**Hand-over: tilt-out cassette handler for a load lock**

The customer builds cluster tools. He needs a handler for one 200 mm wafer cassette, standing on the lift inside the load lock. The operator lowers in an open cassette, wafers on edge. The handler tips it upright, so the wafers lie level, then turns it to face the robot. Volume is 150 a year. Cleanliness and repeatability come before price: a premium product, within reason.

Left and right are seen from inside, looking at the door.

- **Cassette:** SEMI E1, 203 mm long, 45 N full. Its feet need ledges 118 mm apart at the inner edges and walls 135 mm apart; its H-bar takes a locator 12.5 mm wide and 6 mm high. Keep at least 1 mm of free length. Play in the tipping joint must not change wafer height.
- **Positions:** loading at 70 to 90° from upright. The turn is 21° ±1°, about a centre 123.5 mm left of the lift axis and 12 mm further from the door. Every position must hold with the drives off.
- **Drives are the tool's:** side tracks, cut to our path, lead two followers a side (20.5 mm diameter, 10 mm wide, 46 mm apart, about 271 mm overall). A finger may also draw the handler open at its left. A central shaft with a 4 x 4 mm tang turns to any angle, within 2°.
- **Lift flange:** four M5 on a 60 mm circle, hollow 21 mm spigot, 4 mm dowel 62 mm behind the axis.
- **Limits:** 370 mm high upright, 580 mm long open, 9 kg.
- **Handling:** a hand's 100 N on the open, loaded handler must do no damage. On the bench, 45 N by hand must tip it up loaded.
- **Environment:** vacuum to 0.01 mbar, nitrogen venting, 15 to 60 °C, alcohol wiping. No zinc, paint or ordinary grease.
- **Signals:** an M4 point for the earth strap, and something for a light beam at the left, which can be moved, to detect upright.

---

**What the cassette asks**

There are two motions and no motor of mine. The hard case is the open nest with a full cassette and a hand leaning on it. I expect the tipping nest to weigh about 31 N. The cassette's weight acts about 0.16 m in front of the hinge, so it adds 45 × 0.16 = 7.2 N m to roughly 3.7 N m from the nest: 10.9 N m. The hand adds 100 N at about 0.3 m, which makes 41 N m on the opening stop.

The nest must also stay upright without power. A latch would do it, but that is one more rubbing part above wafers. I put the hinge in front of the nest's centre of gravity instead. About 51 mm of offset gives 31 N × 0.051 m = 1.6 N m when empty. A seated cassette stands on the fixed frame and bears part of what lies on its top, about 4 N at 0.1 m, so some 1.2 N m is left. Moving the hinge further forward would hold harder but lengthen the open handler. I set it 114 mm in front of the lift axis and 18 mm above the mounting face.

I open to 80°. At a full 90° the wafers would stand plumb and could lean either way in their slots; at 80° they all lean the same way.

**Turning about a point that is not the shaft**

The turning centre lies 124 mm from the shaft, so the shaft can't carry the upper part directly. A pair of equal gears would fit, each 124 mm in pitch diameter, but the shaft's 2° error would pass straight to the cassette, and only 1° is allowed. A reduction would cure that, yet the cassette could still push the shaft back with the drive off.

A crank and link do both jobs. With a throw of 22.5 mm and a link of 116.5 mm, the distance from the shaft to the yoke's pin runs from 94 to 139 mm. The pin sits 162.8 mm from the post, so the yoke turns from 35.1° to 56.0° off the line of centres, 20.9° in all. Both ends are dead centres, about 200° of crank apart. There 2° of shaft error moves the yoke's pin by under 0.03 mm, and a push on the cassette has almost no lever on the crank: 0.9 mm at most when the shaft is 2° off.

The yoke turns on a 303 stainless post with two 608 bearings, 80.5 mm apart between centres. Open, loaded and leaned on, the moment is about 45 × 0.31 + 31 × 0.27 + 100 × 0.42 = 64 N m, or 0.8 kN on each bearing. That is below the static rating of roughly 1.3 kN. The upper bearing is 52 mm above the base's arm, so the post's 16 mm seat bends at 800 × 52 / 402 = 103 MPa, about half of yield. The post is pressed 22.5 mm deep into the arm with 0.03 mm of interference. The side lever's lip lays the weight on the upper bearing; the lower one floats, so the two can't fight over height.

**Keeping hinge play out of the wafers**

If the cassette stood on the tipping floor, the hinge clearance and the closing stops would both be in the wafer height. I give the tipping nest only a thin tray, and put the real seat on the yoke. This is a 92 x 106 mm pad on a bent deck, which comes up through a window in the tray. Closed, the pad stands 1 mm above the tray and lifts the cassette off it. The locator bar on the pad catches the H-bar.

The tray floats by 0.6° between the cross plate and the brackets' noses, and its own weight lays it back on the cross plate, clear of a cassette on the pad. Two guide rails flare from 135 mm at the feet to 173 mm at the mouth, and a small roller continues each ledge at the lower end.

A hold-down lies on the cassette's top by its own weight, so there is no spring to set. Its land rests 200.5 mm above the pad, and a 203 mm cassette lifts it 2.5 mm. The hood that carries it sits in slots and is set with a gauge cassette.

**The opening stop**

A single stop face near the hinge would load the hinge pin as hard as itself. At a mean radius of 7.9 mm, half of 41 N m makes 2.6 kN, or 80 MPa on a 6 x 5.4 mm bush. That is far more than I want on dry plastic. So each trunnion ends in a crossbar, 20.5 mm long, and both its ends land flat on lobes inside the cheek's eye. The two forces form a couple of 1.3 kN each, about 42 MPa on faces of 4.7 x 6.5 mm, and the pin is left with little.

The trunnion is 12 mm outside with a 6 mm hole. It twists at 64 MPa, which is 112 MPa equivalent, against a yield of 240 MPa. If one side lands alone this doubles to 223 MPa. Play in the hinge bushes lets both ends of each bar bear.

Upright, the cross plate lands on two screw heads on the side blocks.

**Materials and making, at 150 a year**

No tooling pays at this volume, and castings hold gas in their pores. The frame is milled from 6061-T6. The cross plate alone is 0.57 kg and would be 1.6 kg in steel, which the 9 kg limit doesn't invite. Milling asks for round inside corners, and for bores in one piece that must line up to be cut in one set-up. The post's two bearing seats lie in different pieces, so dowels line them up. The yoke stands on each end while its trunnion, bar and pin hole are cut together.

The cap that clamps the crank to its spindle is 6061 too, as the stronger 7075 holds 5 to 6% zinc. It lies on the spindle's flat, and two screws draw its ends down onto the crank. The gap under the ends is 0.2 mm, as a smaller one could be lost in the tolerances. A cap 46 mm long would bend to 238 MPa over it, against a yield of 240, with the screws not yet tight. At 54 mm it is 191 MPa, and tightening the screws to 0.5 N m adds about 20. A gap of 0.24 mm would bring it to yield, so the gap's tolerance has to be worked out before release. Each screw then puts at least 540 N on the flat, and the cap holds 2 × 540 N × 3.3 mm = 3.6 N m, where a hard push at the dead centres asks 0.3 N m. The grip is to be tested.

Deck, tray, flag, retainer and keepers are laser-cut 304, bent where needed to an inside radius of one thickness. The hood is 5052, bent once. Hood, rails and hold-down are nickel plated where hands and cassettes rub. Shafts and spacers are turned 303. The rollers, the bumper and the bushes of hinge and hold-down are turned from static-dissipative PEEK, which needs no grease.

I buy nine ball bearings in 440C with PFPE grease, plus stainless dowels and screws. Closed screw holes have a vented screw or a vent of their own, and dowels in blind holes have a vent flat.

**Building it up**

Spindle, bearing, retainer and crank go on the round plate while it is open from above. The base with its post follows, then the yoke from below. Side blocks, link, lever, beam and deck close the upper frame. The cheeks slide on the hinge pins from outside, and the cross plate ties them; its dowel holes are reamed 2.52 mm to take up pitch error. Tray, catch bar, flag and guides follow. The hood comes last, because it has to be set.

**Check against the brief**

- Loading angle: met, 80°.
- Turn: met, 20.9°, about the given centre.
- Holding with drives off: met for the tilt, by weight at both ends. The turn holds at its dead centres, but with the shaft 2° off, a hard push of 320 N in the link leaves 0.3 N m to the shaft's own friction; to be tested.
- Free length: met. Tray to keepers is 206 mm with the tray laid back by its own weight, so 3 mm is free. On the pad it is 2 mm to the keepers and 1.7 mm to the fully lifted hold-down.
- Wafer height free of hinge play: met by the fixed pad. I estimate that the pad's height above the tray scatters by 0.39 mm either way, and that the pad leans 0.16° under load; both to be tested.
- Cassette fit: ledges and walls met at 118 and 135 mm, locator at 12.5 x 6 mm. The seat on a single locator bar is to be tested with real cassettes.
- Followers: met, 271.4 mm overall, 271.8 mm with their side play. Flange and tang: met.
- Height: met, 329 mm with the hold-down raised. Open length: met, 523 mm. Mass: met, 6.3 kg.
- 100 N on the open nest: to be tested. By calculation the trunnions have only 7% in hand if one side of the stop lands alone, and that leaves out the pressed pin's hoop stress and the notch at the crossbar. Both have to be added to the sum, and the trunnion made thicker if it then falls short.
- Tipping by hand: about 10.9 / 0.31 = 35 N against 45 N, to be tested. Safety on the bench: missed, until the handler has the stand called for below.
- Vacuum, temperature and cleaning: materials and vents are chosen for them; outgassing and shed particles to be tested. No paint or ordinary grease: met. No zinc: no part is zinc plated, but nickel on aluminium usually lies over a very thin film of zinc, which is to be settled with the plater. The alloys themselves hold no more than a trace, the crank's clamp cap included.
- Earth: met, an M4 stud on the tray; its contact with the rest of the nest runs through the tray's greased bearings and its loose rest on the cross plate, and is to be tested. Light beam and finger: a flag and a catch bar at the left, to be tested in the tool.
- Price: not costed.

Two weak spots are left, and both stay open. The nest has no stay, and a free fall can twist a trunnion. On a bench the handler must be bolted down and the nest lowered by hand, with fingers kept from under the cross plate. Care alone won't do: before release the handler needs a bench stand that can't tip and that slows the nest's fall both ways, tested for fingers and trunnions with the hand still under 45 N. Its footing and its damper have to be worked out. The damper's drag must grow with speed, as at the hand's pace it may take no more than 45 × 0.31 − 10.9 = 3 N m. And the bumper guards only the upper end of the right-hand beam: it stands 4 mm out, while a tab lower on the beam stands 7 mm out. The bumper must reach past the tab, or the tab be cut back behind it. The model doesn't have the bench stand yet, nor this change.

design.py (build123d, millimetres) builds the pieces and their assembly, and ends with product, the parts list, where each made piece names the folder of its shop programs. Its other words: bodies: what moves as one, the first standing still; joins: how the copies of a body hold; joints: a tree, each at 0 in the pose drawn; stops: copies that meet at the end of a range; loops: pins that close a linkage; order: each copy with the way it comes from, and how far; show: about six seconds of the product at work; stands: false if it is held, hung or bolted down; mounted: what a wall, door or bench holds; part_of: the larger machine; carries: the load of its use; yearly: how many are made in a year; spec: the ratings, loads, sizes and flows of such a product. Part 1 of 2:

FILE: design.py
"""Tilt-out handler for a 200 mm wafer cassette, for the load lock of a cluster tool."""
from math import acos, asin, atan2, cos, degrees, hypot, radians, sin, tan

from build123d import *


X, Y, Z = Vector(1, 0, 0), Vector(0, 1, 0), Vector(0, 0, 1)
LEFT, RIGHT = SIDES = (-1, 1)
FROM_FOOT = (Align.CENTER, Align.CENTER, Align.MIN)
PITCH = {3: 0.5, 4: 0.7, 5: 0.8, 6: 1}
EDGE = 0.5
CLEAR = {3: 3.4, 4: 4.5, 5: 5.5, 6: 6.6}
BEARINGS = {624: (4, 13, 5), 686: (6, 13, 5), 608: (8, 22, 7), 6901: (12, 24, 6)}
SEATS = {number: across - 0.01 for number, (_, across, _) in BEARINGS.items()}  # N7: the outer rings are pressed in
SHOULDERS = {number: across - 3 for number, (_, across, _) in BEARINGS.items()}
JOURNALS = {number: bore - 0.01 for number, (bore, _, _) in BEARINGS.items()}  # g6: post and tray pins slide into the fitted bearings
WIDTHS = {number: width for number, (_, _, width) in BEARINGS.items()}
DOWEL_FIT = 0.02  # holes for pressed m6 dowels are reamed this much under size
DOWEL_D, DOWEL_L = 2.5, 8  # the short locating dowels lie half in each piece
DOWEL_DEPTH = DOWEL_L / 2 + 1
DOWEL_SLIP = DOWEL_D + 0.02  # a hole that takes up the pitch error of a pair of dowels
END_PLAY = 0.1  # on each side of the nest's hinge and of the tray's
NUT_H = 3.2
WASHERS = {3: (3.2, 7, 0.5), 4: (4.3, 9, 0.8), 5: (5.3, 10, 1)}

# Motions. Outlines below are corners (u, v) or (u, v, radius); the nest's sizes are those upright.
HINGE_Z, TILT = 18, 80
SPINDLE_Y, POST_X, POST_Y = -114, -123.5, -126
LINK_Y, THROW = -20, 22.5  # the throw swivels the yoke 21 degrees between dead centres
LINK_LENGTH = LINK_Y - SPINDLE_Y + THROW

# Round plate, base and drive, about the spindle
PLATE_T, PLATE_R = 9, 117
PLATE_HALF = [(62, 34, 5), (73, 0, 10), (73, -PLATE_R)]
MOUNT_PCD = 60  # four M5 for the lift flange
PILOT_D, MOUNT_PIN, MOUNT_PIN_D = SHOULDERS[6901], (0, -62), 4  # H7, for the flange's spigot and dowel
BASE_H, BASE_FLOOR, ARM_UNDER, ARM_FROM, ARM_R = 20, 9, 5.5, -82, 14
ARM_Y, ARM_TOP = POST_Y - SPINDLE_Y, 28
BASE_OUTLINE = [(62, 83), (-47, 83), (-47, 51, 10), (-88, ARM_Y + ARM_R, 10), (POST_X, ARM_Y + ARM_R), (POST_X, ARM_Y - ARM_R),
                (-85, ARM_Y - ARM_R, 10), (-55, -56, 10), (55, -56, 10), (73, -36, 10), (73, 2, 5), (62, 19, 10)]
BASE_POCKET = [(-41, 90), (-41, 30), (34, 30), (34, 49), (54, 49, 5.5), (54, 90)]
BASE_WINDOW = [(-41, 48, 5.5), (-41, -36, 5.5), (47, -36, 5.5), (47, 30, 5.5), (31, 48, 5.5)]
BASE_SCREWS, BASE_SINK = [(55, 27), (-55, 27), (55, -34), (-55, -34)], 3.5
SPARE_HOLE, EARTH_SCREW = (41.5, 43), (-48, 42)
RETAINER_T, RETAINER_SCREWS = 2, [(x, y) for x in (-34, 34) for y in (-28, 10)]
CRANK_Z, CRANK_T, CRANK_HALF, CLAMP_X, CAP_T = 11.5, 7, 27, 18, 6
SPINDLE_D = BEARINGS[6901][0] + 0.005  # k5
SPINDLE_Z, SPINDLE_FLAT, TANG = 0.5, 5, (4, 4)
LINK_W, LINK_EYE_R, LINK_BOSS_D, LINK_BOSS_H, LINK_LIP, LINK_LIP_D = 14, 9.5, 6.5, 1, 1.5, 11.4
POST_D, POST_NECK, POST_SEAT, POST_FIT, POST_LEAD = 26, 11, 16, 0.03, 1.5
LOW_BEARING_Z, POST_PLAY = 5, 0.2  # the lower bearing floats on the post, and the upper one sets the height
POST_Z = LOW_BEARING_Z - POST_PLAY

# Yoke, about the floor under the hinge
YOKE_LOW, YOKE_HIGH, YOKE_STEP_X, YOKE_STEP_R, YOKE_HALF = 14, 21, -61.5, 3, 94
YOKE_KNEE = -22
YOKE_OUTLINE = [(76, 13.5, 5), (-76, 13.5, 5), (-YOKE_HALF, 6), (-YOKE_HALF, YOKE_KNEE, 10), (-114, -84, 10), (-114, POST_Y + ARM_R, 6.5),
                (POST_X, POST_Y + ARM_R), (POST_X + ARM_R, POST_Y), (POST_X + ARM_R, -122, 8), (-96, -110, 10), (-77, -84, 10),
                (-59, -28.5, 6.5), (71, -28.5, 6.5), (93, -105, 3), (114, -118, 3), (114, -84, 10), (YOKE_HALF, YOKE_KNEE, 10), (YOKE_HALF, 6)]
BOSS_R, BOSS_FROM, TRUNNION_X, VENT_X, VENT_D = 6, 81, 108.5, -78, 3
DOG_L, DOG_T, DOG_W = 20.5, 6, 6.5  # a bar across each trunnion's end, inside the cheek's eye, ends the opening
HINGE_PIN_D, HINGE_PIN_L, HINGE_PIN_FIT = 6, 24, 0.01
HINGE_BUSH_D, HINGE_BUSH_BORE, HINGE_BUSH_L, BUSH_FIT = 10, HINGE_PIN_D + 0.1, 5.4, 0.04

# Side blocks, lever, beam, deck and pad
BLOCK_IN, BLOCK_WAIST, BLOCK_OUT, BLOCK_TOP = 101, 113, 122.5, 83.5
BLOCK_BACK, BLOCK_STEP, BLOCK_FRONT, LEDGE_Z = -80, -90, -110, 80
BLOCK_SCREWS, BLOCK_GRIP = [(107, -88), (107, -103)], 7  # from below
REST_SCREW = (110, -83.5)
YOKE_DOWELS, LEVER_DOWEL = [(104, -95.5), (110.5, -82.5)], (111, -107)  # they set the post's two bearings in line
BEAM_IN, BEAM_T, BEAM_LOW, BEAM_UNDER, BEAM_BACK, BEAM_FRONT = 108, 10.5, -5, -19, 37.5, -68  # from the post and the blocks' top
BEAM_SLOPE, DECK_POST, LEVER_LIP = (-21, -43), (117, -55), 1.5
HIGH_BEARING_Z = BLOCK_TOP + BEAM_T - LEVER_LIP - WIDTHS[608]
BUMPER_AT, BUMPER_D, BUMPER_T, BUMPER_FLOOR = (112.5, 3), 12, 4, 2
DECK_T, DECK_DROP, DECK_HALF, DECK_WALL, DECK_BACK, DECK_LENGTH = 2, 10, 123, 104, -88, 106
DECK_TOP = BLOCK_TOP + BEAM_T + DECK_T
DECK_PATH = [(s * x, z - DECK_T / 2) for s in SIDES for x, z in [(DECK_WALL, -DECK_DROP), (DECK_WALL, 0), (DECK_HALF, 0)][::s]]
DECK_NOTCH = [(130, -24), (111, -24, 5), (111, -93, 4), (117, -93, 1), (117, -110), (130, -110)]
DECK_SCREWS, DECK_DOWEL, DECK_REACH = [(114, -94), (117.5, -106)], (116, -100), 20
PAD_W, PAD_T, PAD_Y = 92, 11.5, DECK_BACK - DECK_LENGTH / 2  # it stands 1.5 over the deck's flanges and 1 over the closed tray
PAD_SCREWS = [(x, y) for x in (-25, 25) for y in (-42, 42)]  # from below
LOCATOR_L, LOCATOR_W, LOCATOR_T, LOCATOR_X, LOCATOR_Y, SPARE_ROWS = 88, 12.5, 6, 37.25, 20, (-7.5, -19.5)
LOCATOR_EDGE, LOCATOR_SINK, DECK_HOLE, DECK_SINK = 0.8, 9, 4.3, 7

# Cheeks, about the hinge
CHEEK_IN, CHEEK_OUT, CHEEK_TOP, CHEEK_UNDER, CHEEK_BACK, CHEEK_FRONT, CHEEK_TIP = 102, 124, 65, -5.5, -10, -87, -104
TAPER, TAPER_FROM, EYE_R, EYE_OUT = 10.5, -14, 14, 115
CHEEK_OUTLINE = [(CHEEK_BACK, CHEEK_TOP), (CHEEK_FRONT, CHEEK_TOP), (CHEEK_TIP, CHEEK_UNDER, 2), (-45, CHEEK_UNDER, 3.5), (-42, -EYE_R),
                 (0, -EYE_R), (0, EYE_R), (-5, EYE_R, 4), (-5, 21, 2), (CHEEK_BACK, 23, 3.5)]
CHEEK_HOLES, CHEEK_HOLE_D = [(-71, 34), (-25, 34)], 12.5
CHEEK_SCREWS, CHEEK_GRIP, CHEEK_SINK = [(117, -37), (117, -58)], 33.5, 8  # from below
CHEEK_DOWELS = [(119, -20), (119, -76)]  # they square the cheeks to the cross plate
LUG_Y, LUG_R, LUG_IN, LUG_OUT = 2, 8.5, 104.5, 112
DOG_ROOM, DOG_DEPTH, DOG_SPARE = 12, TRUNNION_X + 0.5 - CHEEK_IN, 3  # the spare degrees let the nest shut on its rest screws
# Diameter and depth; the last bore runs through, to vent the seat and to push bush or bearing out
EYE_BORES = [(HINGE_BUSH_D, TRUNNION_X + END_PLAY + HINGE_BUSH_L - CHEEK_IN), (8, EYE_OUT - CHEEK_IN)]
LUG_BORES = [(SEATS[686], WIDTHS[686]), (10.5, WIDTHS[686] + 1), (7, LUG_OUT - LUG_IN)]
HORN_IN, HORN_OUT, HORN_UNDER, HORN_TOP = 116, CHEEK_OUT, 51.5, 74
ROLLERS_AT = [(-94, 3), (-48, 1)]  # both run in the host's cam track
ROLLER_D, ROLLER_W, ROLLER_BOSS_D = 20.5, 10, 12
ROLLER_X, ROLLER_BORE, ROLLER_SINK, ROLLER_PLAY = 128.5, 8, 3, 0.2
AXLE_L = ROLLER_W - 2 * ROLLER_SINK + 2 * ROLLER_PLAY
CATCH_Y, CATCH_T, CATCH_TIP, CATCH_SCREWS = (-6, 9.5), 8, -46, [(-120, -2), (-120, 5.5)]
CATCH_SLOT, CATCH_LIP, CATCH_PLAY = 1.5, 2.5, 0.05  # the horn sits in a slot, so the bar can't turn
FLAG_T, FLAG_H, FLAG_FOOT = 3, 46, 5  # thick enough for its M3 thread
FLAG_PATH = [(FLAG_T / 2, CHEEK_BACK), (FLAG_T / 2, 13.5), (22, 13.5)]  # it butts on cheek and cross plate, so it can't turn

# Cross plate, brackets and rails, from the plate's top
CROSS_T = 11
RAIL_IN, RAIL_OUT, RAIL_BACK, RAIL_STEP, RAIL_Z, RAIL_LENGTH = 59, 87.5, 12, (74, -4), 18, 185
RAIL_WALL = [(67.5, 7), (75.5, -16), (86.5, -33)]  # ledge and flare for a SEMI E1 cassette
RAIL_SCREWS, RAIL_VENT_X = [(-14, 12), (-14, 92)], 78
RAIL_HOLE_X, RAIL_SPARES, HOOD_SCREWS = 70.5, (4, 17.5), (165, 178)
BRACKET_T, FOOT_OUT, FOOT_T, FOOT_FRONT = 3.5, 104, 4.5, -39
NOSE_Y, NOSE_Z = -47, 3  # keeps the tray out of the cassette's way, and ends short of the cassette's side
FOOT_SCREWS = [(98.5, -20), (98.5, -33)]
SILL_AT = (RAIL_WALL[0][1] + BEARINGS[624][1] / 2, 7.5)  # the rollers continue the ledges under the cassette's feet
SILL_D, SILL_X, SPACER_L = 9, 77.5, 8.5
BRACKET_BACK, TAB_Z, TAB_HOLES = 3, (76, 104), [(80.5, 83.5), (80.5, 97)]
BRACKET_OUTLINE = [(FOOT_FRONT, 0), (18.5, 0, 4), (18.5, 12.5, 4), (BRACKET_BACK, 12.5, 3.5), (BRACKET_BACK, 123), (-20, 123, 3),
                   (-24, 40, 20), (NOSE_Y, 12, 3), (NOSE_Y, NOSE_Z), (NOSE_Y + 2, NOSE_Z), (FOOT_FRONT, 5, 3.5)]

# Tray, about its pivot
TRAY_T, TRAY_HALF, TRAY_NECK, TRAY_SHOULDER, TRAY_FRONT, APRON_LEAN, WINDOW_IN = 2.5, 101, 86.5, -45.5, -206, 20, 59
PADDLE_D, PADDLE_T, PADDLE_IN, APRON_X, APRON_HOLES = 18, 8, 72.5, 81.5, (5, -3.5)
APRON = Plane((0, 0, 0), -X, Y.rotate(Axis.X, -APRON_LEAN)).offset(PADDLE_T / 2 + TRAY_T)  # its outer face
TRAY_PATH = [(TRAY_FRONT + TRAY_T / 2, 3.5), (TRAY_FRONT + TRAY_T / 2, CROSS_T + TRAY_T / 2), (-9, CROSS_T + TRAY_T / 2),
             *[tuple(APRON.from_local_coords((0, v, -TRAY_T / 2)))[1:] for v in (13, -8.5)]]
TRAY_LIFT = degrees(acos((CROSS_T + TRAY_T) / hypot(NOSE_Y - LUG_Y, CROSS_T + NOSE_Z)) - atan2(LUG_Y - NOSE_Y, CROSS_T + NOSE_Z))

# Hood and arms, from the hood's underside; hold-down about its pivot
HOOD_Z = 215.5
HOOD_T, HOOD_FRONT, HOOD_LEG, HOOD_SLOT = 3.2, -90, -41, 5.5
HOOD_PATH = [(HOOD_FRONT, HOOD_T / 2), (RAIL_BACK + HOOD_T / 2, HOOD_T / 2), (RAIL_BACK + HOOD_T / 2, HOOD_LEG)]
HOOD_HALF = [(90, 16), (90, 8), (102, -12, 60), (111, -44, 40), (111, HOOD_FRONT, 2), (91.5, HOOD_FRONT, 2), (91.5, -68, 4)]
ARCH_HALF = [(120, 5), (120, -3.5), (90, -3.5), (82, -19), (74.5, HOOD_LEG, 3), (61, HOOD_LEG, 2), (54, -33, 2), (54, -13.5, 13)]
ARM_X, ARM_W, ARM_T, ARM_SCREWS, ARM_NOTCH = 105.5, 8, 5, (-58, -80), 2
PIVOT_Y, PIN_D, PIN_REACH = -142, 4, 33
KEEPER_T, KEEPER_SINK, KEEPER_SCREWS = 2, 6.8, (-134, -101.5)  # the rear screw lets the hold-down serve as a grip
PIN_Z = PIN_D / 2 - ARM_T
BUSH_D, BUSH_BORE, BUSH_FLANGE = 7, PIN_D + 0.1, (9, 1)
EAR_X = ARM_X - ARM_W / 2 - BUSH_FLANGE[1] - 0.2
EAR_Y, EAR_EDGE, WAIST_X, PIN_DEPTH = -5, 2, 90, 7.5
NOTCH_X, NOTCH_Y, HOLD_BACK, HOLD_LAND, HOLD_RIDGE = 63, 44, 72, -11.5, (0, 47, 15.5)  # a seated cassette lifts the land by 2.5
HOLD_FRONT = [(NOTCH_X, NOTCH_Y, 8), (NOTCH_X, EAR_Y, 4), (EAR_X + 1, EAR_Y), (EAR_X + 1, HOLD_BACK + 1)]
HOLD_SIDE = [(EAR_X, EAR_Y - EDGE, 2), (EAR_X, 21, 2), (WAIST_X, 24, 5.5), (WAIST_X, HOLD_BACK, 4)]
HOLD_FACETS = [Plane(at, z_dir=(tan(radians(a)), tan(radians(b)), up)) for at, a, b, up in [
    (HOLD_RIDGE, 0, 10, 1), ((0, HOLD_BACK, -5), 0, 16, -1), ((EAR_X, EAR_Y, -5), 5, -2, -1), ((-EAR_X, EAR_Y, -5), -5, -2, -1),
    (HOLD_RIDGE, 0, -12, 1), ((0, EAR_Y, -4.5), 0, -10, -1)]]
HOLD_LIFT = degrees(asin((ARM_NOTCH - PIN_D / 2) / hypot(PIN_REACH, PIN_Z)) - atan2(PIN_Z, PIN_REACH))


def outline(corners, mode=Mode.ADD):
    """Adds a polygon to the sketch, rounded at the corners that have a radius."""
    with BuildSketch() as shape:
        area = sum(a[0] * b[1] - a[1] * b[0] for a, b in zip(corners, corners[1:] + corners[:1]))
        Polygon(*[c[:2] for c in corners[::1 if area > 0 else -1]], align=None)
        for u, v, radius in (c for c in corners if len(c) == 3):
            fillet(shape.vertices().sort_by_distance((u, v))[0], radius)
    add(shape.sketch, mode=mode)


def both(half):
    return half + [(-u, *rest) for u, *rest in reversed(half)]


def box(u0, v0, u1, v1):
    return [(u0, v0), (u1, v0), (u1, v1), (u0, v1)]


def polar(radius, angle):
    return radius * cos(radians(angle)), radius * sin(radians(angle))


def bent(path, t):
    """Corners of a sheet's section along its middle line, bent to an inside radius of one thickness."""
    points = [Vector(p) for p in path]
    ways = [(b - a).normalized() for a, b in zip(points, points[1:])]
    faces = {LEFT: [], RIGHT: []}
    for point, a, b in zip(points, ways[:1] + ways, ways + ways[-1:]):
        for side, face in faces.items():
            corner, turn = point + Z.cross(a + b) * (side * t / 2 / (1 + a.dot(b))), a.cross(b).Z * side
            face.append((corner.X, corner.Y) if a is b else (corner.X, corner.Y, t if turn > 0 else 2 * t))
    return faces[LEFT] + faces[RIGHT][::-1]


def holes(mouths, way, d, depth, sink=0):
    """Holes that run from their mouths along way, countersunk to the diameter sink."""
    with Locations(*[Plane(mouth, z_dir=way) for mouth in mouths]):
        Cylinder(d / 2, depth, align=FROM_FOOT, mode=Mode.SUBTRACT)
        if sink:
            Cone(sink / 2, d / 2, (sink - d) / 2, align=FROM_FOOT, mode=Mode.SUBTRACT)


def drill_points(floors, way, d, angle=118):
    with Locations(*[Plane(floor, z_dir=way) for floor in floors]):
        Cone(d / 2, 0, d / 2 / tan(radians(angle / 2)), align=FROM_FOOT, mode=Mode.SUBTRACT)


def tapped(mouths, way, d, screw_depth, point=False):
    """Blind threads, with room for the tap's lead and the drill beyond it."""
    drill, depth = d - PITCH[d], screw_depth + 3.2 * PITCH[d]
    holes(mouths, way, d, screw_depth + 1.6 * PITCH[d])
    holes(mouths, way, drill, depth)
    if point:
        drill_points([Vector(mouth) + way * depth for mouth in mouths], way, drill)


def turned(steps, bore=0, edge=0.4):
    """Revolves steps (diameter, length) up from z = 0 and chamfers both ends; a third size is the length of a 15 degree lead-in."""
    corners, z = [(bore / 2, 0)], 0
    for d, length, *lead in steps:
        corners += [(d / 2 - run * tan(radians(15)), z) for run in lead]
        corners += [(d / 2, z + sum(lead)), (d / 2, z := z + length)]
    with BuildSketch(Plane.XZ) as section:
        outline(corners + [(bore / 2, z)])
        chamfer([section.vertices().sort_by_distance(c)[0] for c in (corners[1], corners[-1])], edge)
    revolve(section.sketch, Axis.Z)


def handed(part, side):
    return part if side == RIGHT else mirror(part, Plane.YZ)


def make_round_plate():
    seat, width = SEATS[6901], WIDTHS[6901]
    with BuildPart() as plate:
        with BuildSketch():
            outline(both(PLATE_HALF))
            Circle(PLATE_R, mode=Mode.INTERSECT)
        extrude(amount=PLATE_T)
        holes([(0, 0, PLATE_T)], -Z, seat, width)
        holes([(0, 0)], Z, PILOT_D, PLATE_T)
        holes([MOUNT_PIN], Z, MOUNT_PIN_D, PLATE_T)
        holes(BASE_SCREWS + [polar(MOUNT_PCD / 2, 90 * k) for k in range(4)], Z, 5, PLATE_T)
        holes(RETAINER_SCREWS, Z, 3, PLATE_T)
    return plate.part


def make_base():
    with BuildPart() as base:
        with BuildSketch():
            outline(BASE_OUTLINE)
            outline(BASE_WINDOW, Mode.SUBTRACT)
        extrude(amount=BASE_H)
        with BuildSketch(), Locations((POST_X, ARM_Y)):
            Circle(ARM_R)
        extrude(amount=ARM_TOP)
        with BuildSketch(Plane.XY.offset(BASE_FLOOR)):  # room for the link
            outline(BASE_POCKET)
        extrude(amount=BASE_H, mode=Mode.SUBTRACT)
        with BuildSketch():  # the yoke's tongue passes under the arm
            outline(box(POST_X - ARM_R - 1, -60, ARM_FROM, 60))
        extrude(amount=ARM_UNDER, mode=Mode.SUBTRACT)
        holes([(POST_X, ARM_Y)], Z, POST_SEAT, ARM_TOP)
        holes(BASE_SCREWS, Z, CLEAR[5], BASE_H)
        holes([(x, y, BASE_H) for x, y in BASE_SCREWS], -Z, 10, BASE_SINK)
        tapped([(*SPARE_HOLE, BASE_H)], -Z, 5, 9)
        tapped([EARTH_SCREW], Z, 5, 9)
    return base.part


def make_retainer():
    with BuildPart() as retainer:
        with BuildSketch():
            outline(BASE_WINDOW)
            offset(amount=-0.5)
        extrude(amount=RETAINER_T)
        holes([(0, 0)], Z, SHOULDERS[6901], RETAINER_T)
        holes(RETAINER_SCREWS, Z, CLEAR[3], RETAINER_T)
    return retainer.part


def make_spindle():
    flange, top = PLATE_T - WIDTHS[6901] - SPINDLE_Z, CRANK_Z + CRANK_T - SPINDLE_Z
    with BuildPart() as spindle:
        turned([(15, flange), (SPINDLE_D, top - flange)])
        with BuildSketch(Plane.YZ):
            outline(box(-TANG[0] / 2, 0, TANG[0] / 2, TANG[1]))  # slot for the tang of the host's rotary shaft
            outline(box(SPINDLE_FLAT, top - CRANK_T, SPINDLE_D, top))
        extrude(amount=SPINDLE_D, both=True, mode=Mode.SUBTRACT)
    return spindle.part


def make_crank():
    back = SPINDLE_FLAT - 0.2  # the cap springs over the spindle's flat, and seats before it can yield
    with BuildPart() as crank:
        with BuildSketch():
            outline(both([(CRANK_HALF, back), (CRANK_HALF, -5, 1), (14, -5, 3.5), (5, -THROW - 6, 5)]))
            Circle(SPINDLE_D / 2, mode=Mode.SUBTRACT)
            outline(box(-SPINDLE_D / 2, 0, SPINDLE_D / 2, back), Mode.SUBTRACT)
        extrude(amount=CRANK_T)
        with BuildSketch(), Locations((0, -THROW)):
            Circle(LINK_BOSS_D / 2)
        extrude(amount=CRANK_T + LINK_BOSS_H)
        holes([(0, -THROW)], Z, 4, CRANK_T + LINK_BOSS_H)
        holes([(s * CLAMP_X, back, CRANK_T / 2) for s in SIDES], -Y, 3, 10)
    return crank.part


def make_crank_cap():
    with BuildPart() as cap:
        with BuildSketch():
            RectangleRounded(2 * CRANK_HALF, CRANK_T, 0.5)
        extrude(amount=CAP_T)
        holes([(s * CLAMP_X, 0) for s in SIDES], Z, CLEAR[3], CAP_T)
    return cap.part


def make_link():
    seat, width = SEATS[624], WIDTHS[624]
    rise = CRANK_Z + CRANK_T - YOKE_LOW  # the crank's end stands higher
    with BuildPart() as link:
        with BuildSketch() as plan:
            outline(box(-LINK_W / 2, -LINK_LENGTH, LINK_W / 2, 0))
            with Locations((0, 0), (0, -LINK_LENGTH)):
                Circle(LINK_EYE_R)
            fillet([v for v in plan.vertices() if abs(abs(v.X) - LINK_W / 2) < 0.01], 5.5)
        extrude(amount=rise + LINK_LIP + width)
        for z, y in ((0, 0), (rise + 3.5, -LINK_LENGTH)):  # thinned to a strap, but for one eye on each face
            with BuildSketch(Plane.XY.offset(z)), Locations((0, y)):
                Rectangle(3 * LINK_EYE_R, 3 * LINK_LENGTH)
                Circle(LINK_EYE_R, mode=Mode.SUBTRACT)
            extrude(amount=rise, mode=Mode.SUBTRACT)
        holes([(0, 0, width), (0, -LINK_LENGTH, rise + width)], -Z, seat, width)  # its lips lie on the bearings
        holes([(0, 0), (0, -LINK_LENGTH)], Z, LINK_LIP_D, 3 * width)
    return link.part


def make_post():
    journal, width = JOURNALS[608], WIDTHS[608]
    low_neck = PLATE_T + ARM_UNDER - LOW_BEARING_Z - width - POST_PLAY
    steps = [(journal, width + 2 * POST_PLAY), (POST_NECK, low_neck), (POST_SEAT + POST_FIT, ARM_TOP - ARM_UNDER, POST_LEAD),
             (POST_D, BLOCK_TOP - 1 - PLATE_T - ARM_TOP), (POST_NECK, HIGH_BEARING_Z - BLOCK_TOP + 1), (journal, width - POST_PLAY)]
    with BuildPart() as post:
        turned(steps)
        tapped([(0, 0)], Z, 5, 10)
        tapped([(0, 0, sum(step[1] for step in steps))], -Z, 5, 10)
    return post.part


def make_yoke():
    seat, width = SEATS[608], WIDTHS[608]
    with BuildPart() as yoke:
        with BuildSketch():
            outline(YOKE_OUTLINE)
            with Locations((POST_X, POST_Y)):
                Circle(ARM_R)
        extrude(amount=YOKE_HIGH)
        with BuildSketch(Plane.XZ):  # only the arm that leads to the post keeps the full height
            outline([(YOKE_STEP_X, YOKE_LOW, YOKE_STEP_R), (120, YOKE_LOW), (120, 30), (YOKE_STEP_X, 30)])
        extrude(amount=150, both=True, mode=Mode.SUBTRACT)
        with BuildSketch(Plane.XY.offset(YOKE_LOW)):
            outline(box(-150, -150, 0, BLOCK_FRONT))
        extrude(amount=YOKE_HIGH, mode=Mode.SUBTRACT)
        with BuildSketch(Plane.YZ.offset(BOSS_FROM), Plane.YZ.offset(-YOKE_HALF)):
            outline(box(-BOSS_R, 0, BOSS_R, HINGE_Z))
            with Locations((0, HINGE_Z)):
                Circle(BOSS_R)
        extrude(amount=YOKE_HALF - BOSS_FROM)
        with Locations(*outward(YOKE_HALF, 0, HINGE_Z)):
            Cylinder(BOSS_R, TRUNNION_X - YOKE_HALF, align=FROM_FOOT)
        with Locations(*both([(TRUNNION_X - DOG_W / 2, 0, HINGE_Z)])):
            Box(DOG_W, DOG_L, DOG_T)
        with BuildSketch(), Locations((0, LINK_Y)):
            Circle(LINK_BOSS_D / 2)
        extrude(amount=YOKE_LOW + LINK_BOSS_H)
        holes([(0, LINK_Y)], Z, 4, YOKE_HIGH)
        holes([(POST_X, POST_Y)], Z, seat, LOW_BEARING_Z + width)
        holes([(POST_X, POST_Y)], Z, SHOULDERS[608], YOKE_LOW)
        holes(both(BLOCK_SCREWS), Z, CLEAR[6], YOKE_HIGH)
        holes([(-x, y, YOKE_HIGH) for x, y in YOKE_DOWELS], -Z, DOWEL_D - DOWEL_FIT, DOWEL_DEPTH)
        holes([(VENT_X, 0, YOKE_HIGH)], -Z, 1.5, YOKE_HIGH - HINGE_Z)
        for s in SIDES:
            holes([(s * x, y) for x, y in BLOCK_SCREWS], Z, 11, yoke_top(s) - BLOCK_GRIP)
            end, bore, depth = [(s * TRUNNION_X, 0, HINGE_Z)], HINGE_PIN_D - HINGE_PIN_FIT, HINGE_PIN_L - HINGE_BUSH_L + 1
            holes(end, -s * X, bore, depth)
            drill_points([(s * (TRUNNION_X - depth), 0, HINGE_Z)], -s * X, bore - 0.15, 140)
            holes(end, -s * X, VENT_D, TRUNNION_X + VENT_X + 1)  # to the vent on the left, out of the boss's end on the right
    return yoke.part


def yoke_top(side):
    return YOKE_HIGH if side == LEFT else YOKE_LOW


def make_hinge_bush():  # its play lets both ends of the trunnion's bar bear
    with BuildPart() as bush:
        turned([(HINGE_BUSH_D + BUSH_FIT, HINGE_BUSH_L)], bore=HINGE_BUSH_BORE, edge=0.3)
    return bush.part


def make_side_block(side):
    foot, reach = yoke_top(side), DECK_REACH - DECK_T - BEAM_T
    with BuildPart() as block:
        with BuildSketch(Plane.YZ.offset(BLOCK_IN)):
            outline([(BLOCK_FRONT, foot), (BLOCK_BACK, foot), (BLOCK_BACK, LEDGE_Z), (BLOCK_STEP, LEDGE_Z, 3.2),
                     (BLOCK_STEP, BLOCK_TOP), (BLOCK_FRONT, BLOCK_TOP)])
        extrude(amount=BLOCK_OUT - BLOCK_IN)
        with BuildSketch(Plane.YZ.offset(BLOCK_WAIST)):  # the cheek swings past
            outline(box(BLOCK_STEP, 0, 0, BLOCK_TOP))
            with Locations((0, HINGE_Z)):
                Circle(1.5 - CHEEK_TIP)
        extrude(amount=BLOCK_OUT - BLOCK_WAIST, mode=Mode.SUBTRACT)
        tapped([(x, y, foot) for x, y in BLOCK_SCREWS], Z, 6, 13)
        tapped([(x, y, BLOCK_TOP) for x, y in DECK_SCREWS], -Z, 4, reach)
        tapped([(*REST_SCREW, LEDGE_Z)], -Z, 3, 6)
        holes([(*DECK_DOWEL, BLOCK_TOP)], -Z, DOWEL_D - DOWEL_FIT, reach + 1)
        if side == LEFT:
            holes([(*LEVER_DOWEL, BLOCK_TOP)], -Z, DOWEL_D - DOWEL_FIT, DOWEL_DEPTH)
            for at, d in zip(YOKE_DOWELS, (DOWEL_D, DOWEL_SLIP)):
                holes([(*at, foot)], Z, d, DOWEL_DEPTH)
    return handed(block.part, side)


def beam_cuts(side):
    """What lever and beam share: the falling top, the deck's front post, and the seat on the block."""
    with BuildSketch(Plane.YZ) as profile:
        outline([(BEAM_SLOPE[0], BEAM_T), (BEAM_SLOPE[1], BEAM_LOW), (DECK_POST[1], BEAM_LOW), (DECK_POST[1], BEAM_T)])
        outline(box(BEAM_SLOPE[0], BEAM_UNDER, BEAM_BACK, 0))
    extrude(profile.sketch, 150, both=True, mode=Mode.SUBTRACT)
    with BuildSketch(Plane.XY.offset(BEAM_LOW)) as shoulder:
        outline(box(side * DECK_POST[0], DECK_POST[1], side * 140, -80))
    extrude(shoulder.sketch, BEAM_T - BEAM_LOW, mode=Mode.SUBTRACT)
    holes([(side * x, y - POST_Y) for x, y in DECK_SCREWS], Z, CLEAR[4], BEAM_T)
    holes([(side * DECK_DOWEL[0], DECK_DOWEL[1] - POST_Y)], Z, DOWEL_D, BEAM_T)


def make_side_lever():
    seat, head_r = SEATS[608], 14.5
    with BuildPart() as lever:
        with BuildSketch(Plane.XY.offset(BEAM_UNDER)) as plan:
            flank = polar(head_r, 193)
            outline([(-BEAM_IN, BEAM_BACK), (-BLOCK_OUT, BEAM_BACK), (-BLOCK_OUT, 0), (POST_X + flank[0], flank[1]), (-127, -49, 30),
                     (-127, BEAM_FRONT, 3), (-BEAM_IN, BEAM_FRONT), (-BEAM_IN, -52), (-117, -52, 4.5), (-117, -21, 5), (-BEAM_IN, -12, 5)])
            with Locations((POST_X, 0)):
                Circle(head_r)
            fillet(plan.vertices().sort_by_distance((-BLOCK_OUT, head_r))[0], 4.5)
        extrude(amount=BEAM_T - BEAM_UNDER)
        beam_cuts(LEFT)
        holes([(-LEVER_DOWEL[0], LEVER_DOWEL[1] - POST_Y)], Z, DOWEL_D, DOWEL_DEPTH)
        holes([(POST_X, 0)], Z, seat, BEAM_T - LEVER_LIP)  # its lip lays all that swivels on the bearing, and so on the post's shoulder
        holes([(POST_X, 0)], Z, SHOULDERS[608], BEAM_T)
    return lever.part


def make_side_beam():
    with BuildPart() as beam:
        with BuildSketch(Plane.XY.offset(BEAM_UNDER)):
            outline([(BEAM_IN, BEAM_BACK), (BEAM_IN, 14), (112, 8, 5), (114, -52, 4.5), (BEAM_IN, -54), (BEAM_IN, BEAM_FRONT),
                     (122, BEAM_FRONT, 4.5), (123, -75, 1), (128, -75, 2), (128, -61, 2), (120, -61, 4.5), (117, 9, 5),
                     (BLOCK_OUT, 14), (BLOCK_OUT, BEAM_BACK)])
        extrude(amount=BEAM_T - BEAM_UNDER)
        beam_cuts(RIGHT)
        tapped([(BUMPER_AT[0], BEAM_FRONT, BUMPER_AT[1])], Y, 3, 6)
    return beam.part


def make_deck():
    with BuildPart() as deck:
        with BuildSketch(Plane.XZ):
            outline(bent(DECK_PATH, DECK_T))
        extrude(amount=DECK_LENGTH)
        with BuildSketch():
            outline(DECK_NOTCH)
            mirror(about=Plane.YZ)
        extrude(amount=-DECK_T, mode=Mode.SUBTRACT)
        holes([(x, y - DECK_BACK) for x, y in both(DECK_SCREWS)], -Z, DECK_HOLE, DECK_T, DECK_SINK)
        holes([(x, y - DECK_BACK) for x, y in both([DECK_DOWEL])], -Z, DOWEL_D + 0.5, DECK_T)
        holes([(x, y - DECK_LENGTH / 2, -DECK_DROP) for x, y in PAD_SCREWS], -Z, CLEAR[3], DECK_T)
    return deck.part


def make_pad():  # seat for the H-bar end of a SEMI E1 cassette
    with BuildPart() as pad:
        with BuildSketch():
            RectangleRounded(PAD_W, DECK_LENGTH, 5)
        extrude(amount=PAD_T)
        chamfer(pad.edges().group_by(Axis.Z)[-1], EDGE)
        holes([(s * LOCATOR_X, y) for s in SIDES for y in (LOCATOR_Y, *SPARE_ROWS)], Z, 4, PAD_T)
        tapped(PAD_SCREWS, Z, 3, 6)
    return pad.part


def make_locator_bar():  # catches the H-bar of a SEMI E1 cassette
    with BuildPart() as bar:
        with BuildSketch():
            SlotOverall(LOCATOR_L, LOCATOR_W)
        extrude(amount=LOCATOR_T)
        chamfer(bar.edges().group_by(Axis.Z)[-1], LOCATOR_EDGE)
        holes([(s * LOCATOR_X, 0, LOCATOR_T) for s in SIDES], -Z, CLEAR[4], LOCATOR_T, LOCATOR_SINK)
    return bar.part


def taper_plane(side):
    """The cheek's inner face, which flares to clear the yoke."""
    return Plane((side * CHEEK_IN, TAPER_FROM, 0), z_dir=(-side * X).rotate(Axis.Z, side * TAPER))


def make_cheek(side):
    lug_front, lug_back = LUG_Y - LUG_R, LUG_Y + LUG_R
    root = [(lug_front, CHEEK_TOP, 3.2), (TAPER_FROM, CHEEK_TOP), (TAPER_FROM, 45), (CHEEK_BACK, 45)]
    with BuildPart() as cheek:
        with BuildSketch(Plane.YZ.offset(CHEEK_IN)):
            outline(CHEEK_OUTLINE)
            Circle(EYE_R)
        extrude(amount=CHEEK_OUT - CHEEK_IN)
        split(bisect_by=taper_plane(RIGHT), keep=Keep.BOTTOM)
        holes([(EYE_OUT, 0, 0)], X, 2 * EYE_R + 8, CHEEK_OUT)
        with BuildSketch(Plane.YZ.offset(LUG_IN)):  # the tray's lug
            y, z = polar(LUG_R, 75)
            outline([*root, (CHEEK_BACK, CHEEK_TOP - LUG_R, 3.5), (LUG_Y, CHEEK_TOP - LUG_R), (LUG_Y + y, CHEEK_TOP + z),
                     (lug_front, CHEEK_TOP + CROSS_T)])
            with Locations((LUG_Y, CHEEK_TOP)):
                Circle(LUG_R)
        extrude(amount=LUG_OUT - LUG_IN)
        with BuildSketch(Plane.YZ.offset(CHEEK_OUT)), Locations(*ROLLERS_AT):
            Circle(ROLLER_BOSS_D / 2)
        extrude(amount=ROLLER_X - CHEEK_OUT)
        with BuildSketch(Plane.YZ.offset(CHEEK_IN)) as room:  # the trunnion's bar turns here, and lands flat on two lobes
            half = (180 - TILT - DOG_SPARE) / 2
            Circle(DOG_ROOM)
            with PolarLocations(DOG_T / 2 / sin(radians(half)), 2, TILT + half):
                Polygon((0, 0), polar(2 * DOG_ROOM, -half), polar(2 * DOG_ROOM, half), align=None, mode=Mode.SUBTRACT)
            fillet(room.vertices().sort_by_distance((0, 0))[-4:], 1.6)
            Circle(BOSS_R + 0.3)
        extrude(amount=DOG_DEPTH, mode=Mode.SUBTRACT)
        for mouth, steps in (((CHEEK_IN, 0, 0), EYE_BORES), ((LUG_IN, LUG_Y, CHEEK_TOP), LUG_BORES)):
            for d, depth in steps:
                holes([mouth], X, d, depth)
        holes([(CHEEK_OUT, y, z) for y, z in CHEEK_HOLES], -X, CHEEK_HOLE_D, CHEEK_OUT - CHEEK_IN)
        tapped([(ROLLER_X, y, z) for y, z in ROLLERS_AT], -X, 5, 12 - AXLE_L)
        holes([(x, y, CHEEK_TOP) for x, y in CHEEK_DOWELS], -Z, DOWEL_D - DOWEL_FIT, DOWEL_DEPTH)
        holes([(x, y, CHEEK_TOP) for x, y in CHEEK_SCREWS], -Z, CLEAR[4], CHEEK_GRIP)
        holes([(x, y, CHEEK_TOP - CHEEK_GRIP) for x, y in CHEEK_SCREWS], -Z, CHEEK_SINK, CHEEK_TOP)
        if side == LEFT:  # the horn for catch bar and flag
            with BuildSketch(Plane.YZ.offset(HORN_IN)):
                outline([*root, (CHEEK_BACK, HORN_UNDER, 3.5), (lug_back, HORN_UNDER), (lug_back, HORN_TOP, 2), (lug_front, HORN_TOP)])
            extrude(amount=HORN_OUT - HORN_IN)
            holes([(HORN_IN, LUG_Y, CHEEK_TOP)], X, CLEAR[3], HORN_OUT - HORN_IN)
            tapped([(-x, y, HORN_UNDER) for x, y in CATCH_SCREWS], Z, 4, 7.5, point=True)
    return handed(cheek.part, side)


def make_roller():
    with BuildPart() as roller:
        turned([(ROLLER_D, ROLLER_W)], bore=ROLLER_BORE, edge=0.8)
        holes([(0, 0)], Z, ROLLER_BOSS_D + 1, ROLLER_SINK)
        holes([(0, 0, ROLLER_W)], -Z, 11, ROLLER_SINK)  # its screw's head lies sunk
    return roller.part


def make_roller_axle():  # a sleeve, which its screw clamps on the cheek's boss
    with BuildPart() as axle:
        turned([(ROLLER_BORE - 0.1, AXLE_L)], bore=5.1, edge=0.2)
    return axle.part


def make_bumper():
    with BuildPart() as bumper:
        turned([(BUMPER_D, BUMPER_T)], bore=CLEAR[3])
        holes([(0, 0, BUMPER_FLOOR)], Z, 6.5, BUMPER_T)  # its screw's head lies sunk
    return bumper.part


def make_cross_plate():
    with BuildPart() as plate:
        with BuildSketch():
            outline(both([(CHEEK_OUT, CHEEK_BACK, 1), (CHEEK_OUT, CHEEK_FRONT, 1)]))
        extrude(amount=-CROSS_T)
        chamfer(plate.edges().group_by(Axis.Z)[-1], EDGE)
        tapped(both(FOOT_SCREWS), -Z, 4, 6.7)
        tapped([(x, y, -CROSS_T) for x, y in both(CHEEK_SCREWS)], Z, 4, 6.5)
        holes([(x, y, -CROSS_T) for x, y in both(CHEEK_DOWELS)], Z, DOWEL_SLIP, DOWEL_DEPTH)
    return plate.part


def make_catch_bar():
    with BuildPart() as bar:
        with BuildSketch():
            outline([(*corner, 1) for corner in box(-HORN_OUT - CATCH_LIP, CATCH_Y[0], CATCH_TIP, CATCH_Y[1])])
        extrude(amount=-CATCH_T)
        with BuildSketch():  # groove under the lug
            outline(box(-LUG_OUT - 1.5, -20, -LUG_IN + 1.5, 20))
        extrude(amount=-2.5, mode=Mode.SUBTRACT)
        with BuildSketch():
            outline(box(-HORN_OUT - CATCH_PLAY, -20, -HORN_IN + CATCH_PLAY, 20))
        extrude(amount=-CATCH_SLOT, mode=Mode.SUBTRACT)
        holes(CATCH_SCREWS, -Z, CLEAR[4], CATCH_T)
    return bar.part


def make_flag():
    with BuildPart() as flag:
        with BuildSketch():
            outline(bent(FLAG_PATH, FLAG_T))
        extrude(amount=FLAG_H)
        with BuildSketch():
            outline(box(0, CHEEK_BACK, FLAG_T, LUG_Y + FLAG_FOOT))
        extrude(amount=-FLAG_FOOT)
        holes([(0, LUG_Y, 0)], X, 3, FLAG_T)
    return flag.part


def make_bracket(side):
    with BuildPart() as bracket:
        with BuildSketch(Plane.YZ.offset(RAIL_OUT)):
            outline(BRACKET_OUTLINE)
        extrude(amount=BRACKET_T)
        with BuildSketch():
            outline(box(RAIL_OUT, FOOT_FRONT, FOOT_OUT, CHEEK_BACK))
        extrude(amount=FOOT_T)
        with BuildSketch(Plane.XY.offset(TAB_Z[0])):  # the tab backs the rail
            outline(box(RAIL_STEP[0] + 0.5, RAIL_STEP[1], RAIL_OUT, BRACKET_BACK))
        extrude(amount=TAB_Z[1] - TAB_Z[0])
        with BuildSketch(Plane.YZ.offset(SILL_X)), Locations(SILL_AT):
            Circle(SILL_D / 2)
        extrude(amount=RAIL_OUT - SILL_X)
        holes([(SILL_X, *SILL_AT)], X, 4, RAIL_OUT + BRACKET_T - SILL_X)
        holes([(RAIL_OUT, y, RAIL_Z + z) for y, z in RAIL_SCREWS], X, CLEAR[3], BRACKET_T)
        holes([(x, BRACKET_BACK, z) for x, z in TAB_HOLES], -Y, 4, BRACKET_BACK - RAIL_STEP[1])
        holes(FOOT_SCREWS, Z, CLEAR[4], FOOT_T)
    return handed(bracket.part, side)


def make_rail(side):
    with BuildPart() as rail:
        with BuildSketch():
            outline([(RAIL_IN, RAIL_BACK), (RAIL_IN, RAIL_WALL[0][1]), *RAIL_WALL, (RAIL_OUT, RAIL_WALL[-1][1]),
                     (RAIL_OUT, RAIL_STEP[1]), RAIL_STEP, (RAIL_STEP[0], RAIL_BACK)])
        extrude(amount=RAIL_LENGTH)
        tapped([(RAIL_OUT, y, z) for y, z in RAIL_SCREWS], -X, 3, 12 - BRACKET_T)
        for y, z in RAIL_SCREWS:
            holes([(RAIL_VENT_X, RAIL_STEP[1], z)], -Y, 1.5, RAIL_STEP[1] - y)
        tapped([(RAIL_HOLE_X, RAIL_BACK, z) for z in RAIL_SPARES + HOOD_SCREWS], -Y, 3, 5.5)
    return handed(rail.part, side)


def make_spacer():
    with BuildPart() as spacer:
        turned([(SILL_D, SPACER_L - 1), (6.5, 1)], bore=4.2, edge=0.2)
    return spacer.part


def make_tray():
    with BuildPart() as tray:
        with BuildSketch(Plane.YZ):
            outline(bent(TRAY_PATH, TRAY_T))
        extrude(amount=TRAY_HALF, both=True)
        with BuildSketch():
            outline([(TRAY_NECK, 20), (TRAY_NECK, TRAY_SHOULDER, 1), (110, TRAY_SHOULDER), (110, 20)])  # narrow between the brackets
            mirror(about=Plane.YZ)
            with Locations((0, PAD_Y - LUG_Y)):
                RectangleRounded(PAD_W + 3, DECK_LENGTH + 4, 5)
        extrude(amount=20, both=True, mode=Mode.SUBTRACT)
        with BuildSketch(APRON):  # windows under the sill rollers, and notches below them
            outline([(WINDOW_IN, 20), (WINDOW_IN, 4, 1.5), (PADDLE_IN, 4, 1.5), (PADDLE_IN, 20)])
            outline([(WINDOW_IN, -20), (WINDOW_IN, -2, 1.5), (PADDLE_IN, -2, 1.5), (PADDLE_IN, -20)])
            mirror(about=Plane.YZ)
        extrude(amount=-3 * TRAY_T, mode=Mode.SUBTRACT)
        with BuildSketch(Plane((0, *TRAY_PATH[2]), X, X.cross(Vector(0, *TRAY_PATH[3]) - Vector(0, *TRAY_PATH[2])))):
            outline([(WINDOW_IN, 15), (WINDOW_IN, 6, 1.5), (PADDLE_IN, 6, 1.5), (PADDLE_IN, 15)])
            mirror(about=Plane.YZ)
        extrude(amount=TRAY_T, both=True, mode=Mode.SUBTRACT)
        with BuildSketch(Plane.XZ.offset(-TRAY_FRONT)):  # the lip's ends are cut back
            outline([(TRAY_HALF, 8), (TRAY_HALF - 12, TRAY_PATH[0][1]), (TRAY_HALF, TRAY_PATH[0][1])])
            mirror(about=Plane.YZ)
        extrude(amount=-TRAY_T, mode=Mode.SUBTRACT)
        for s in SIDES:
            for v, d in zip(APRON_HOLES, apron_threads(s)):
                holes([APRON.from_local_coords((-s * APRON_X, v))], -APRON.z_dir, CLEAR[d], TRAY_T)
    return tray.part


def apron_threads(side):
    return 3, 4 if side == LEFT else 3  # the stud for the host's earth strap takes the lower left hole


def make_tray_pin(side):
    journal, width = JOURNALS[686], WIDTHS[686]
    with BuildPart() as pin:
        turned([(PADDLE_D, TRAY_NECK - PADDLE_IN), (PADDLE_T - 0.2, LUG_IN - TRAY_NECK - END_PLAY), (journal, width + END_PLAY)])
        Box(2 * PADDLE_D, PADDLE_T, 100, mode=Mode.INTERSECT)
        for v, d in zip(APRON_HOLES, apron_threads(side)):
            holes([(v, PADDLE_T / 2, APRON_X - PADDLE_IN)], -Y, d, PADDLE_T)
    return pin.part


def make_hood():
    with BuildPart() as hood:
        with BuildSketch(Plane.YZ):
            outline(bent(HOOD_PATH, HOOD_T))
        extrude(amount=115, both=True)
        with BuildSketch():
            outline(both(HOOD_HALF))
        extrude(amount=50, both=True, mode=Mode.INTERSECT)
        with BuildSketch(Plane.XZ):
            outline(both(ARCH_HALF))
            with Locations(*both([(RAIL_HOLE_X, RAIL_Z + z - HOOD_Z) for z in HOOD_SCREWS])):
                SlotCenterToCenter(HOOD_SLOT, CLEAR[3], rotation=90, mode=Mode.SUBTRACT)
        extrude(amount=100, both=True, mode=Mode.INTERSECT)
        holes(both([(ARM_X, y) for y in ARM_SCREWS]), Z, CLEAR[3], HOOD_T)
    return hood.part


def make_hood_arm():
    back, tip, notch = ARM_SCREWS[0] + 5, PIVOT_Y - 5, PIVOT_Y + PIN_REACH
    with BuildPart() as arm:
        with BuildSketch(Plane.YZ):
            outline([(back, -ARM_T, 1), (back, 0), (HOOD_FRONT - 5, 0, 3), (HOOD_FRONT - 5, 5.5, 2), (tip, 5.5, 5), (tip, -ARM_T, 5),
                     (notch - 4, -ARM_T), (notch - 4, ARM_NOTCH, 2.5), (notch + 4, ARM_NOTCH, 2.5), (notch + 4, -ARM_T)])
        extrude(amount=ARM_W / 2, both=True)
        holes([(-ARM_W / 2, PIVOT_Y, 0)], X, BUSH_D, ARM_W)
        holes([(0, y, -ARM_T) for y in ARM_SCREWS + KEEPER_SCREWS], Z, 3, 3 * ARM_T)
    return arm.part


def make_pivot_bush():
    with BuildPart() as bush:
        turned([(BUSH_D + BUSH_FIT, ARM_W), BUSH_FLANGE], bore=BUSH_BORE, edge=0.3)
    return bush.part


def make_keeper():
    with BuildPart() as keeper:
        with BuildSketch():
            outline([(*corner, 1.5) for corner in box(-ARM_W / 2, KEEPER_SCREWS[0] - 4.5, ARM_W / 2, KEEPER_SCREWS[1] + 4.5)])
        extrude(amount=-KEEPER_T)
        holes([(0, y, -KEEPER_T) for y in KEEPER_SCREWS], Z, CLEAR[3], KEEPER_T, KEEPER_SINK)
    return keeper.part


def make_hold_down():
    with BuildPart() as weight:
        with BuildSketch(Plane.XY.offset(HOLD_LAND)):
            outline(both(HOLD_FRONT))
        extrude(amount=30)
        for facet in HOLD_FACETS:  # the underside leads the cassette in, and the land under the bar bears on its top
            split(bisect_by=facet, keep=Keep.BOTTOM)
        front = [e for e in weight.edges() if e.center().Y < NOTCH_Y + 0.1 and abs(e.center().X) < EAR_X]
        walls = weight.faces().filter_by(lambda face: abs(face.normal_at().Z) < 0.01).edges()
        fillet([e for e in walls - walls.filter_by(Axis.Z) if e in front], EAR_EDGE)
        with BuildSketch():
            outline(both(HOLD_SIDE))
        extrude(amount=20, both=True, mode=Mode.INTERSECT)
        for s in SIDES:
            holes([(s * EAR_X, 0, 0), (s * WAIST_X, PIN_REACH, PIN_Z)], -s * X, PIN_D - DOWEL_FIT, PIN_DEPTH + 1)
    return weight.part


def make_screw(standard, d, length, vented=False):
    """Cap (ISO4762), button (ISO7380), pan (ISO7045 cross, ISO1580 slotted) and countersunk (ISO10642, small head) screws."""
    across, high = {"ISO4762": (1.5 * d + 1, d), "ISO7380": (1.9 * d, 0.55 * d), "ISO7045": (8, 3.1), "ISO1580": (5.6, 1.8),
                    "ISO10642": (2.24 * d, 0), "small head": (7, 0)}[standard]
    r, tip = across / 2, 0.12 * d
    if not high:
        head = [(d / 2, d / 2 - r), (r, 0)]
    elif standard == "ISO7380":
        head = [(d / 2, 0), (r, 0), (r, 0.15 * high), (0.8 * r, 0.7 * high, high), (0.42 * r, high)]
    else:
        head = [(d / 2, 0), (r, 0), (r, high, high * (0.1 if standard == "ISO4762" else 0.55))]
    with BuildPart() as screw:
        with BuildSketch(Plane.XZ):
            outline([(0, -length), (d / 2 - tip, -length), (d / 2, tip - length), *head, (0, high)])
        revolve(axis=Axis.Z)
        with BuildSketch(Plane.XY.offset(high)):
            if standard in ("ISO7045", "small head"):
                Rectangle(d, d / 4)
                Rectangle(d / 4, d)
            elif standard == "ISO1580":
                Rectangle(2 * across, 0.8)
            else:
                RegularPolygon((0.4 if standard == "ISO4762" else 0.31) * d, 6, major_radius=False)
        extrude(amount=-0.55 * high if high else -0.3 * d, mode=Mode.SUBTRACT)
        if vented:
            holes([(0, 0, high)], -Z, d / 4, high + length)
    return screw.part


def make_dowel(d, length):
    with BuildPart() as dowel:
        turned([(d, length)], edge=d / 10)
    return dowel.part


def make_set_screw(d, length):
    with BuildPart() as screw:
        Cylinder(d / 2, length, align=(Align.CENTER, Align.CENTER, Align.MAX))
        with BuildSketch():
            RegularPolygon(d / 4, 6, major_radius=False)
        extrude(amount=-d, mode=Mode.SUBTRACT)
    return screw.part


def make_washer(d):
    bore, across, t = WASHERS[d]
    with BuildPart() as washer:
        with BuildSketch():
            Circle(across / 2)
            Circle(bore / 2, mode=Mode.SUBTRACT)
        extrude(amount=t)
    return washer.part


def make_nut():
    with BuildPart() as nut:
        with BuildSketch():
            RegularPolygon(3.5, 6, major_radius=False)
            Circle(2, mode=Mode.SUBTRACT)
        extrude(amount=NUT_H)
    return nut.part


def make_ring(number, outer):
    """One ring of a shielded ball bearing; the shields go with the outer one."""
    bore, across, width = BEARINGS[number]
    gap, rim = (bore + 0.32 * (across - bore)) / 2, (across - 0.25 * (across - bore)) / 2
    with BuildPart() as ring:
        with BuildSketch(Plane.XZ):
            outline(box(rim, 0, across / 2, width) if outer else box(bore / 2, 0, gap, width))
            if outer:
                outline(box(gap + 0.1, 0.3, rim, width - 0.3))
        revolve(axis=Axis.Z)
    return ring.part

def along(way, *point):
    """The place at a point, with the piece's z along way."""
    return Plane(point, z_dir=way).location


def outward(x, y, z, way=1):
    """A left and a right place, with the piece's z away from the middle (or toward it)."""
    return [along(s * way * X, s * x, y, z) for s in SIDES]


BASE = Pos(0, SPINDLE_Y, PLATE_T)
CRANK = Pos(0, SPINDLE_Y, CRANK_Z)
PAD = Pos(0, PAD_Y, DECK_TOP - DECK_DROP)
CRADLE = Pos(0, 0, HINGE_Z) * Rot(-TILT, 0, 0)
NEST = CRADLE * Pos(0, 0, CHEEK_TOP + CROSS_T)
TRAY = CRADLE * Pos(0, LUG_Y, CHEEK_TOP)
HOOD = NEST * Pos(0, 0, HOOD_Z)
HOLD = HOOD * Pos(0, PIVOT_Y, 0)
STUD = TRAY * APRON.location * Pos(APRON_X, APRON_HOLES[1])
POST_BEARINGS = [Pos(POST_X, POST_Y, z) for z in (LOW_BEARING_Z, HIGH_BEARING_Z)]
POST_ENDS = [along(way, POST_X, POST_Y, z) for way, z in ((-Z, POST_Z), (Z, HIGH_BEARING_Z + WIDTHS[608]))]
LINK_BEARINGS = [Pos(0, LINK_Y, YOKE_LOW + LINK_BOSS_H), CRANK * Pos(0, -THROW, CRANK_T + LINK_BOSS_H)]
TRAY_BEARINGS = [TRAY * at for at in outward(LUG_IN, 0, 0)]
TRAY_PINS = {s: TRAY * Plane((s * PADDLE_IN, 0, 0), APRON.y_dir, s * X).location for s in SIDES}
SILL_ROLLERS = [NEST * at for at in outward(SILL_X - SPACER_L, *SILL_AT, -1)]
AXLES = [CRADLE * at for y, z in ROLLERS_AT for at in outward(ROLLER_X, y, z)]
ROLLERS = [at * Pos(0, 0, ROLLER_PLAY - ROLLER_SINK) for at in AXLES]
BUMPER = along(-Y, BUMPER_AT[0], POST_Y + BEAM_FRONT, BLOCK_TOP + BUMPER_AT[1])

if __name__ == "__main__":
    inner, outer = ({number: make_ring(number, ring) for number in BEARINGS} for ring in (False, True))
    dowel = make_dowel(DOWEL_D, DOWEL_L)
    keeper_screw = make_screw("ISO10642", 3, 8)  # its head lies flush to clear the cassette
    assembly = Compound(children=[
        Pos(0, SPINDLE_Y, 0) * make_round_plate(),  # Round plate-1
        BASE * make_base(),  # Base-1
        *[BASE * Pos(x, y, BASE_H - BASE_SINK) * make_screw("ISO4762", 5, 25) for x, y in BASE_SCREWS],  # Base screw
        BASE * along(-Z, *EARTH_SCREW, 0) * make_washer(5),  # Earth washer-1
        BASE * along(-Z, *EARTH_SCREW, -WASHERS[5][2]) * make_screw("ISO4762", 5, 10, vented=True),  # Earth screw-1
        BASE * make_retainer(),  # Retainer-1
        *[BASE * Pos(x, y, RETAINER_T) * make_screw("ISO7380", 3, 8) for x, y in RETAINER_SCREWS],  # Retainer screw
        BASE * Rot(180, 0, 0) * inner[6901],  # Spindle bearing inner-1
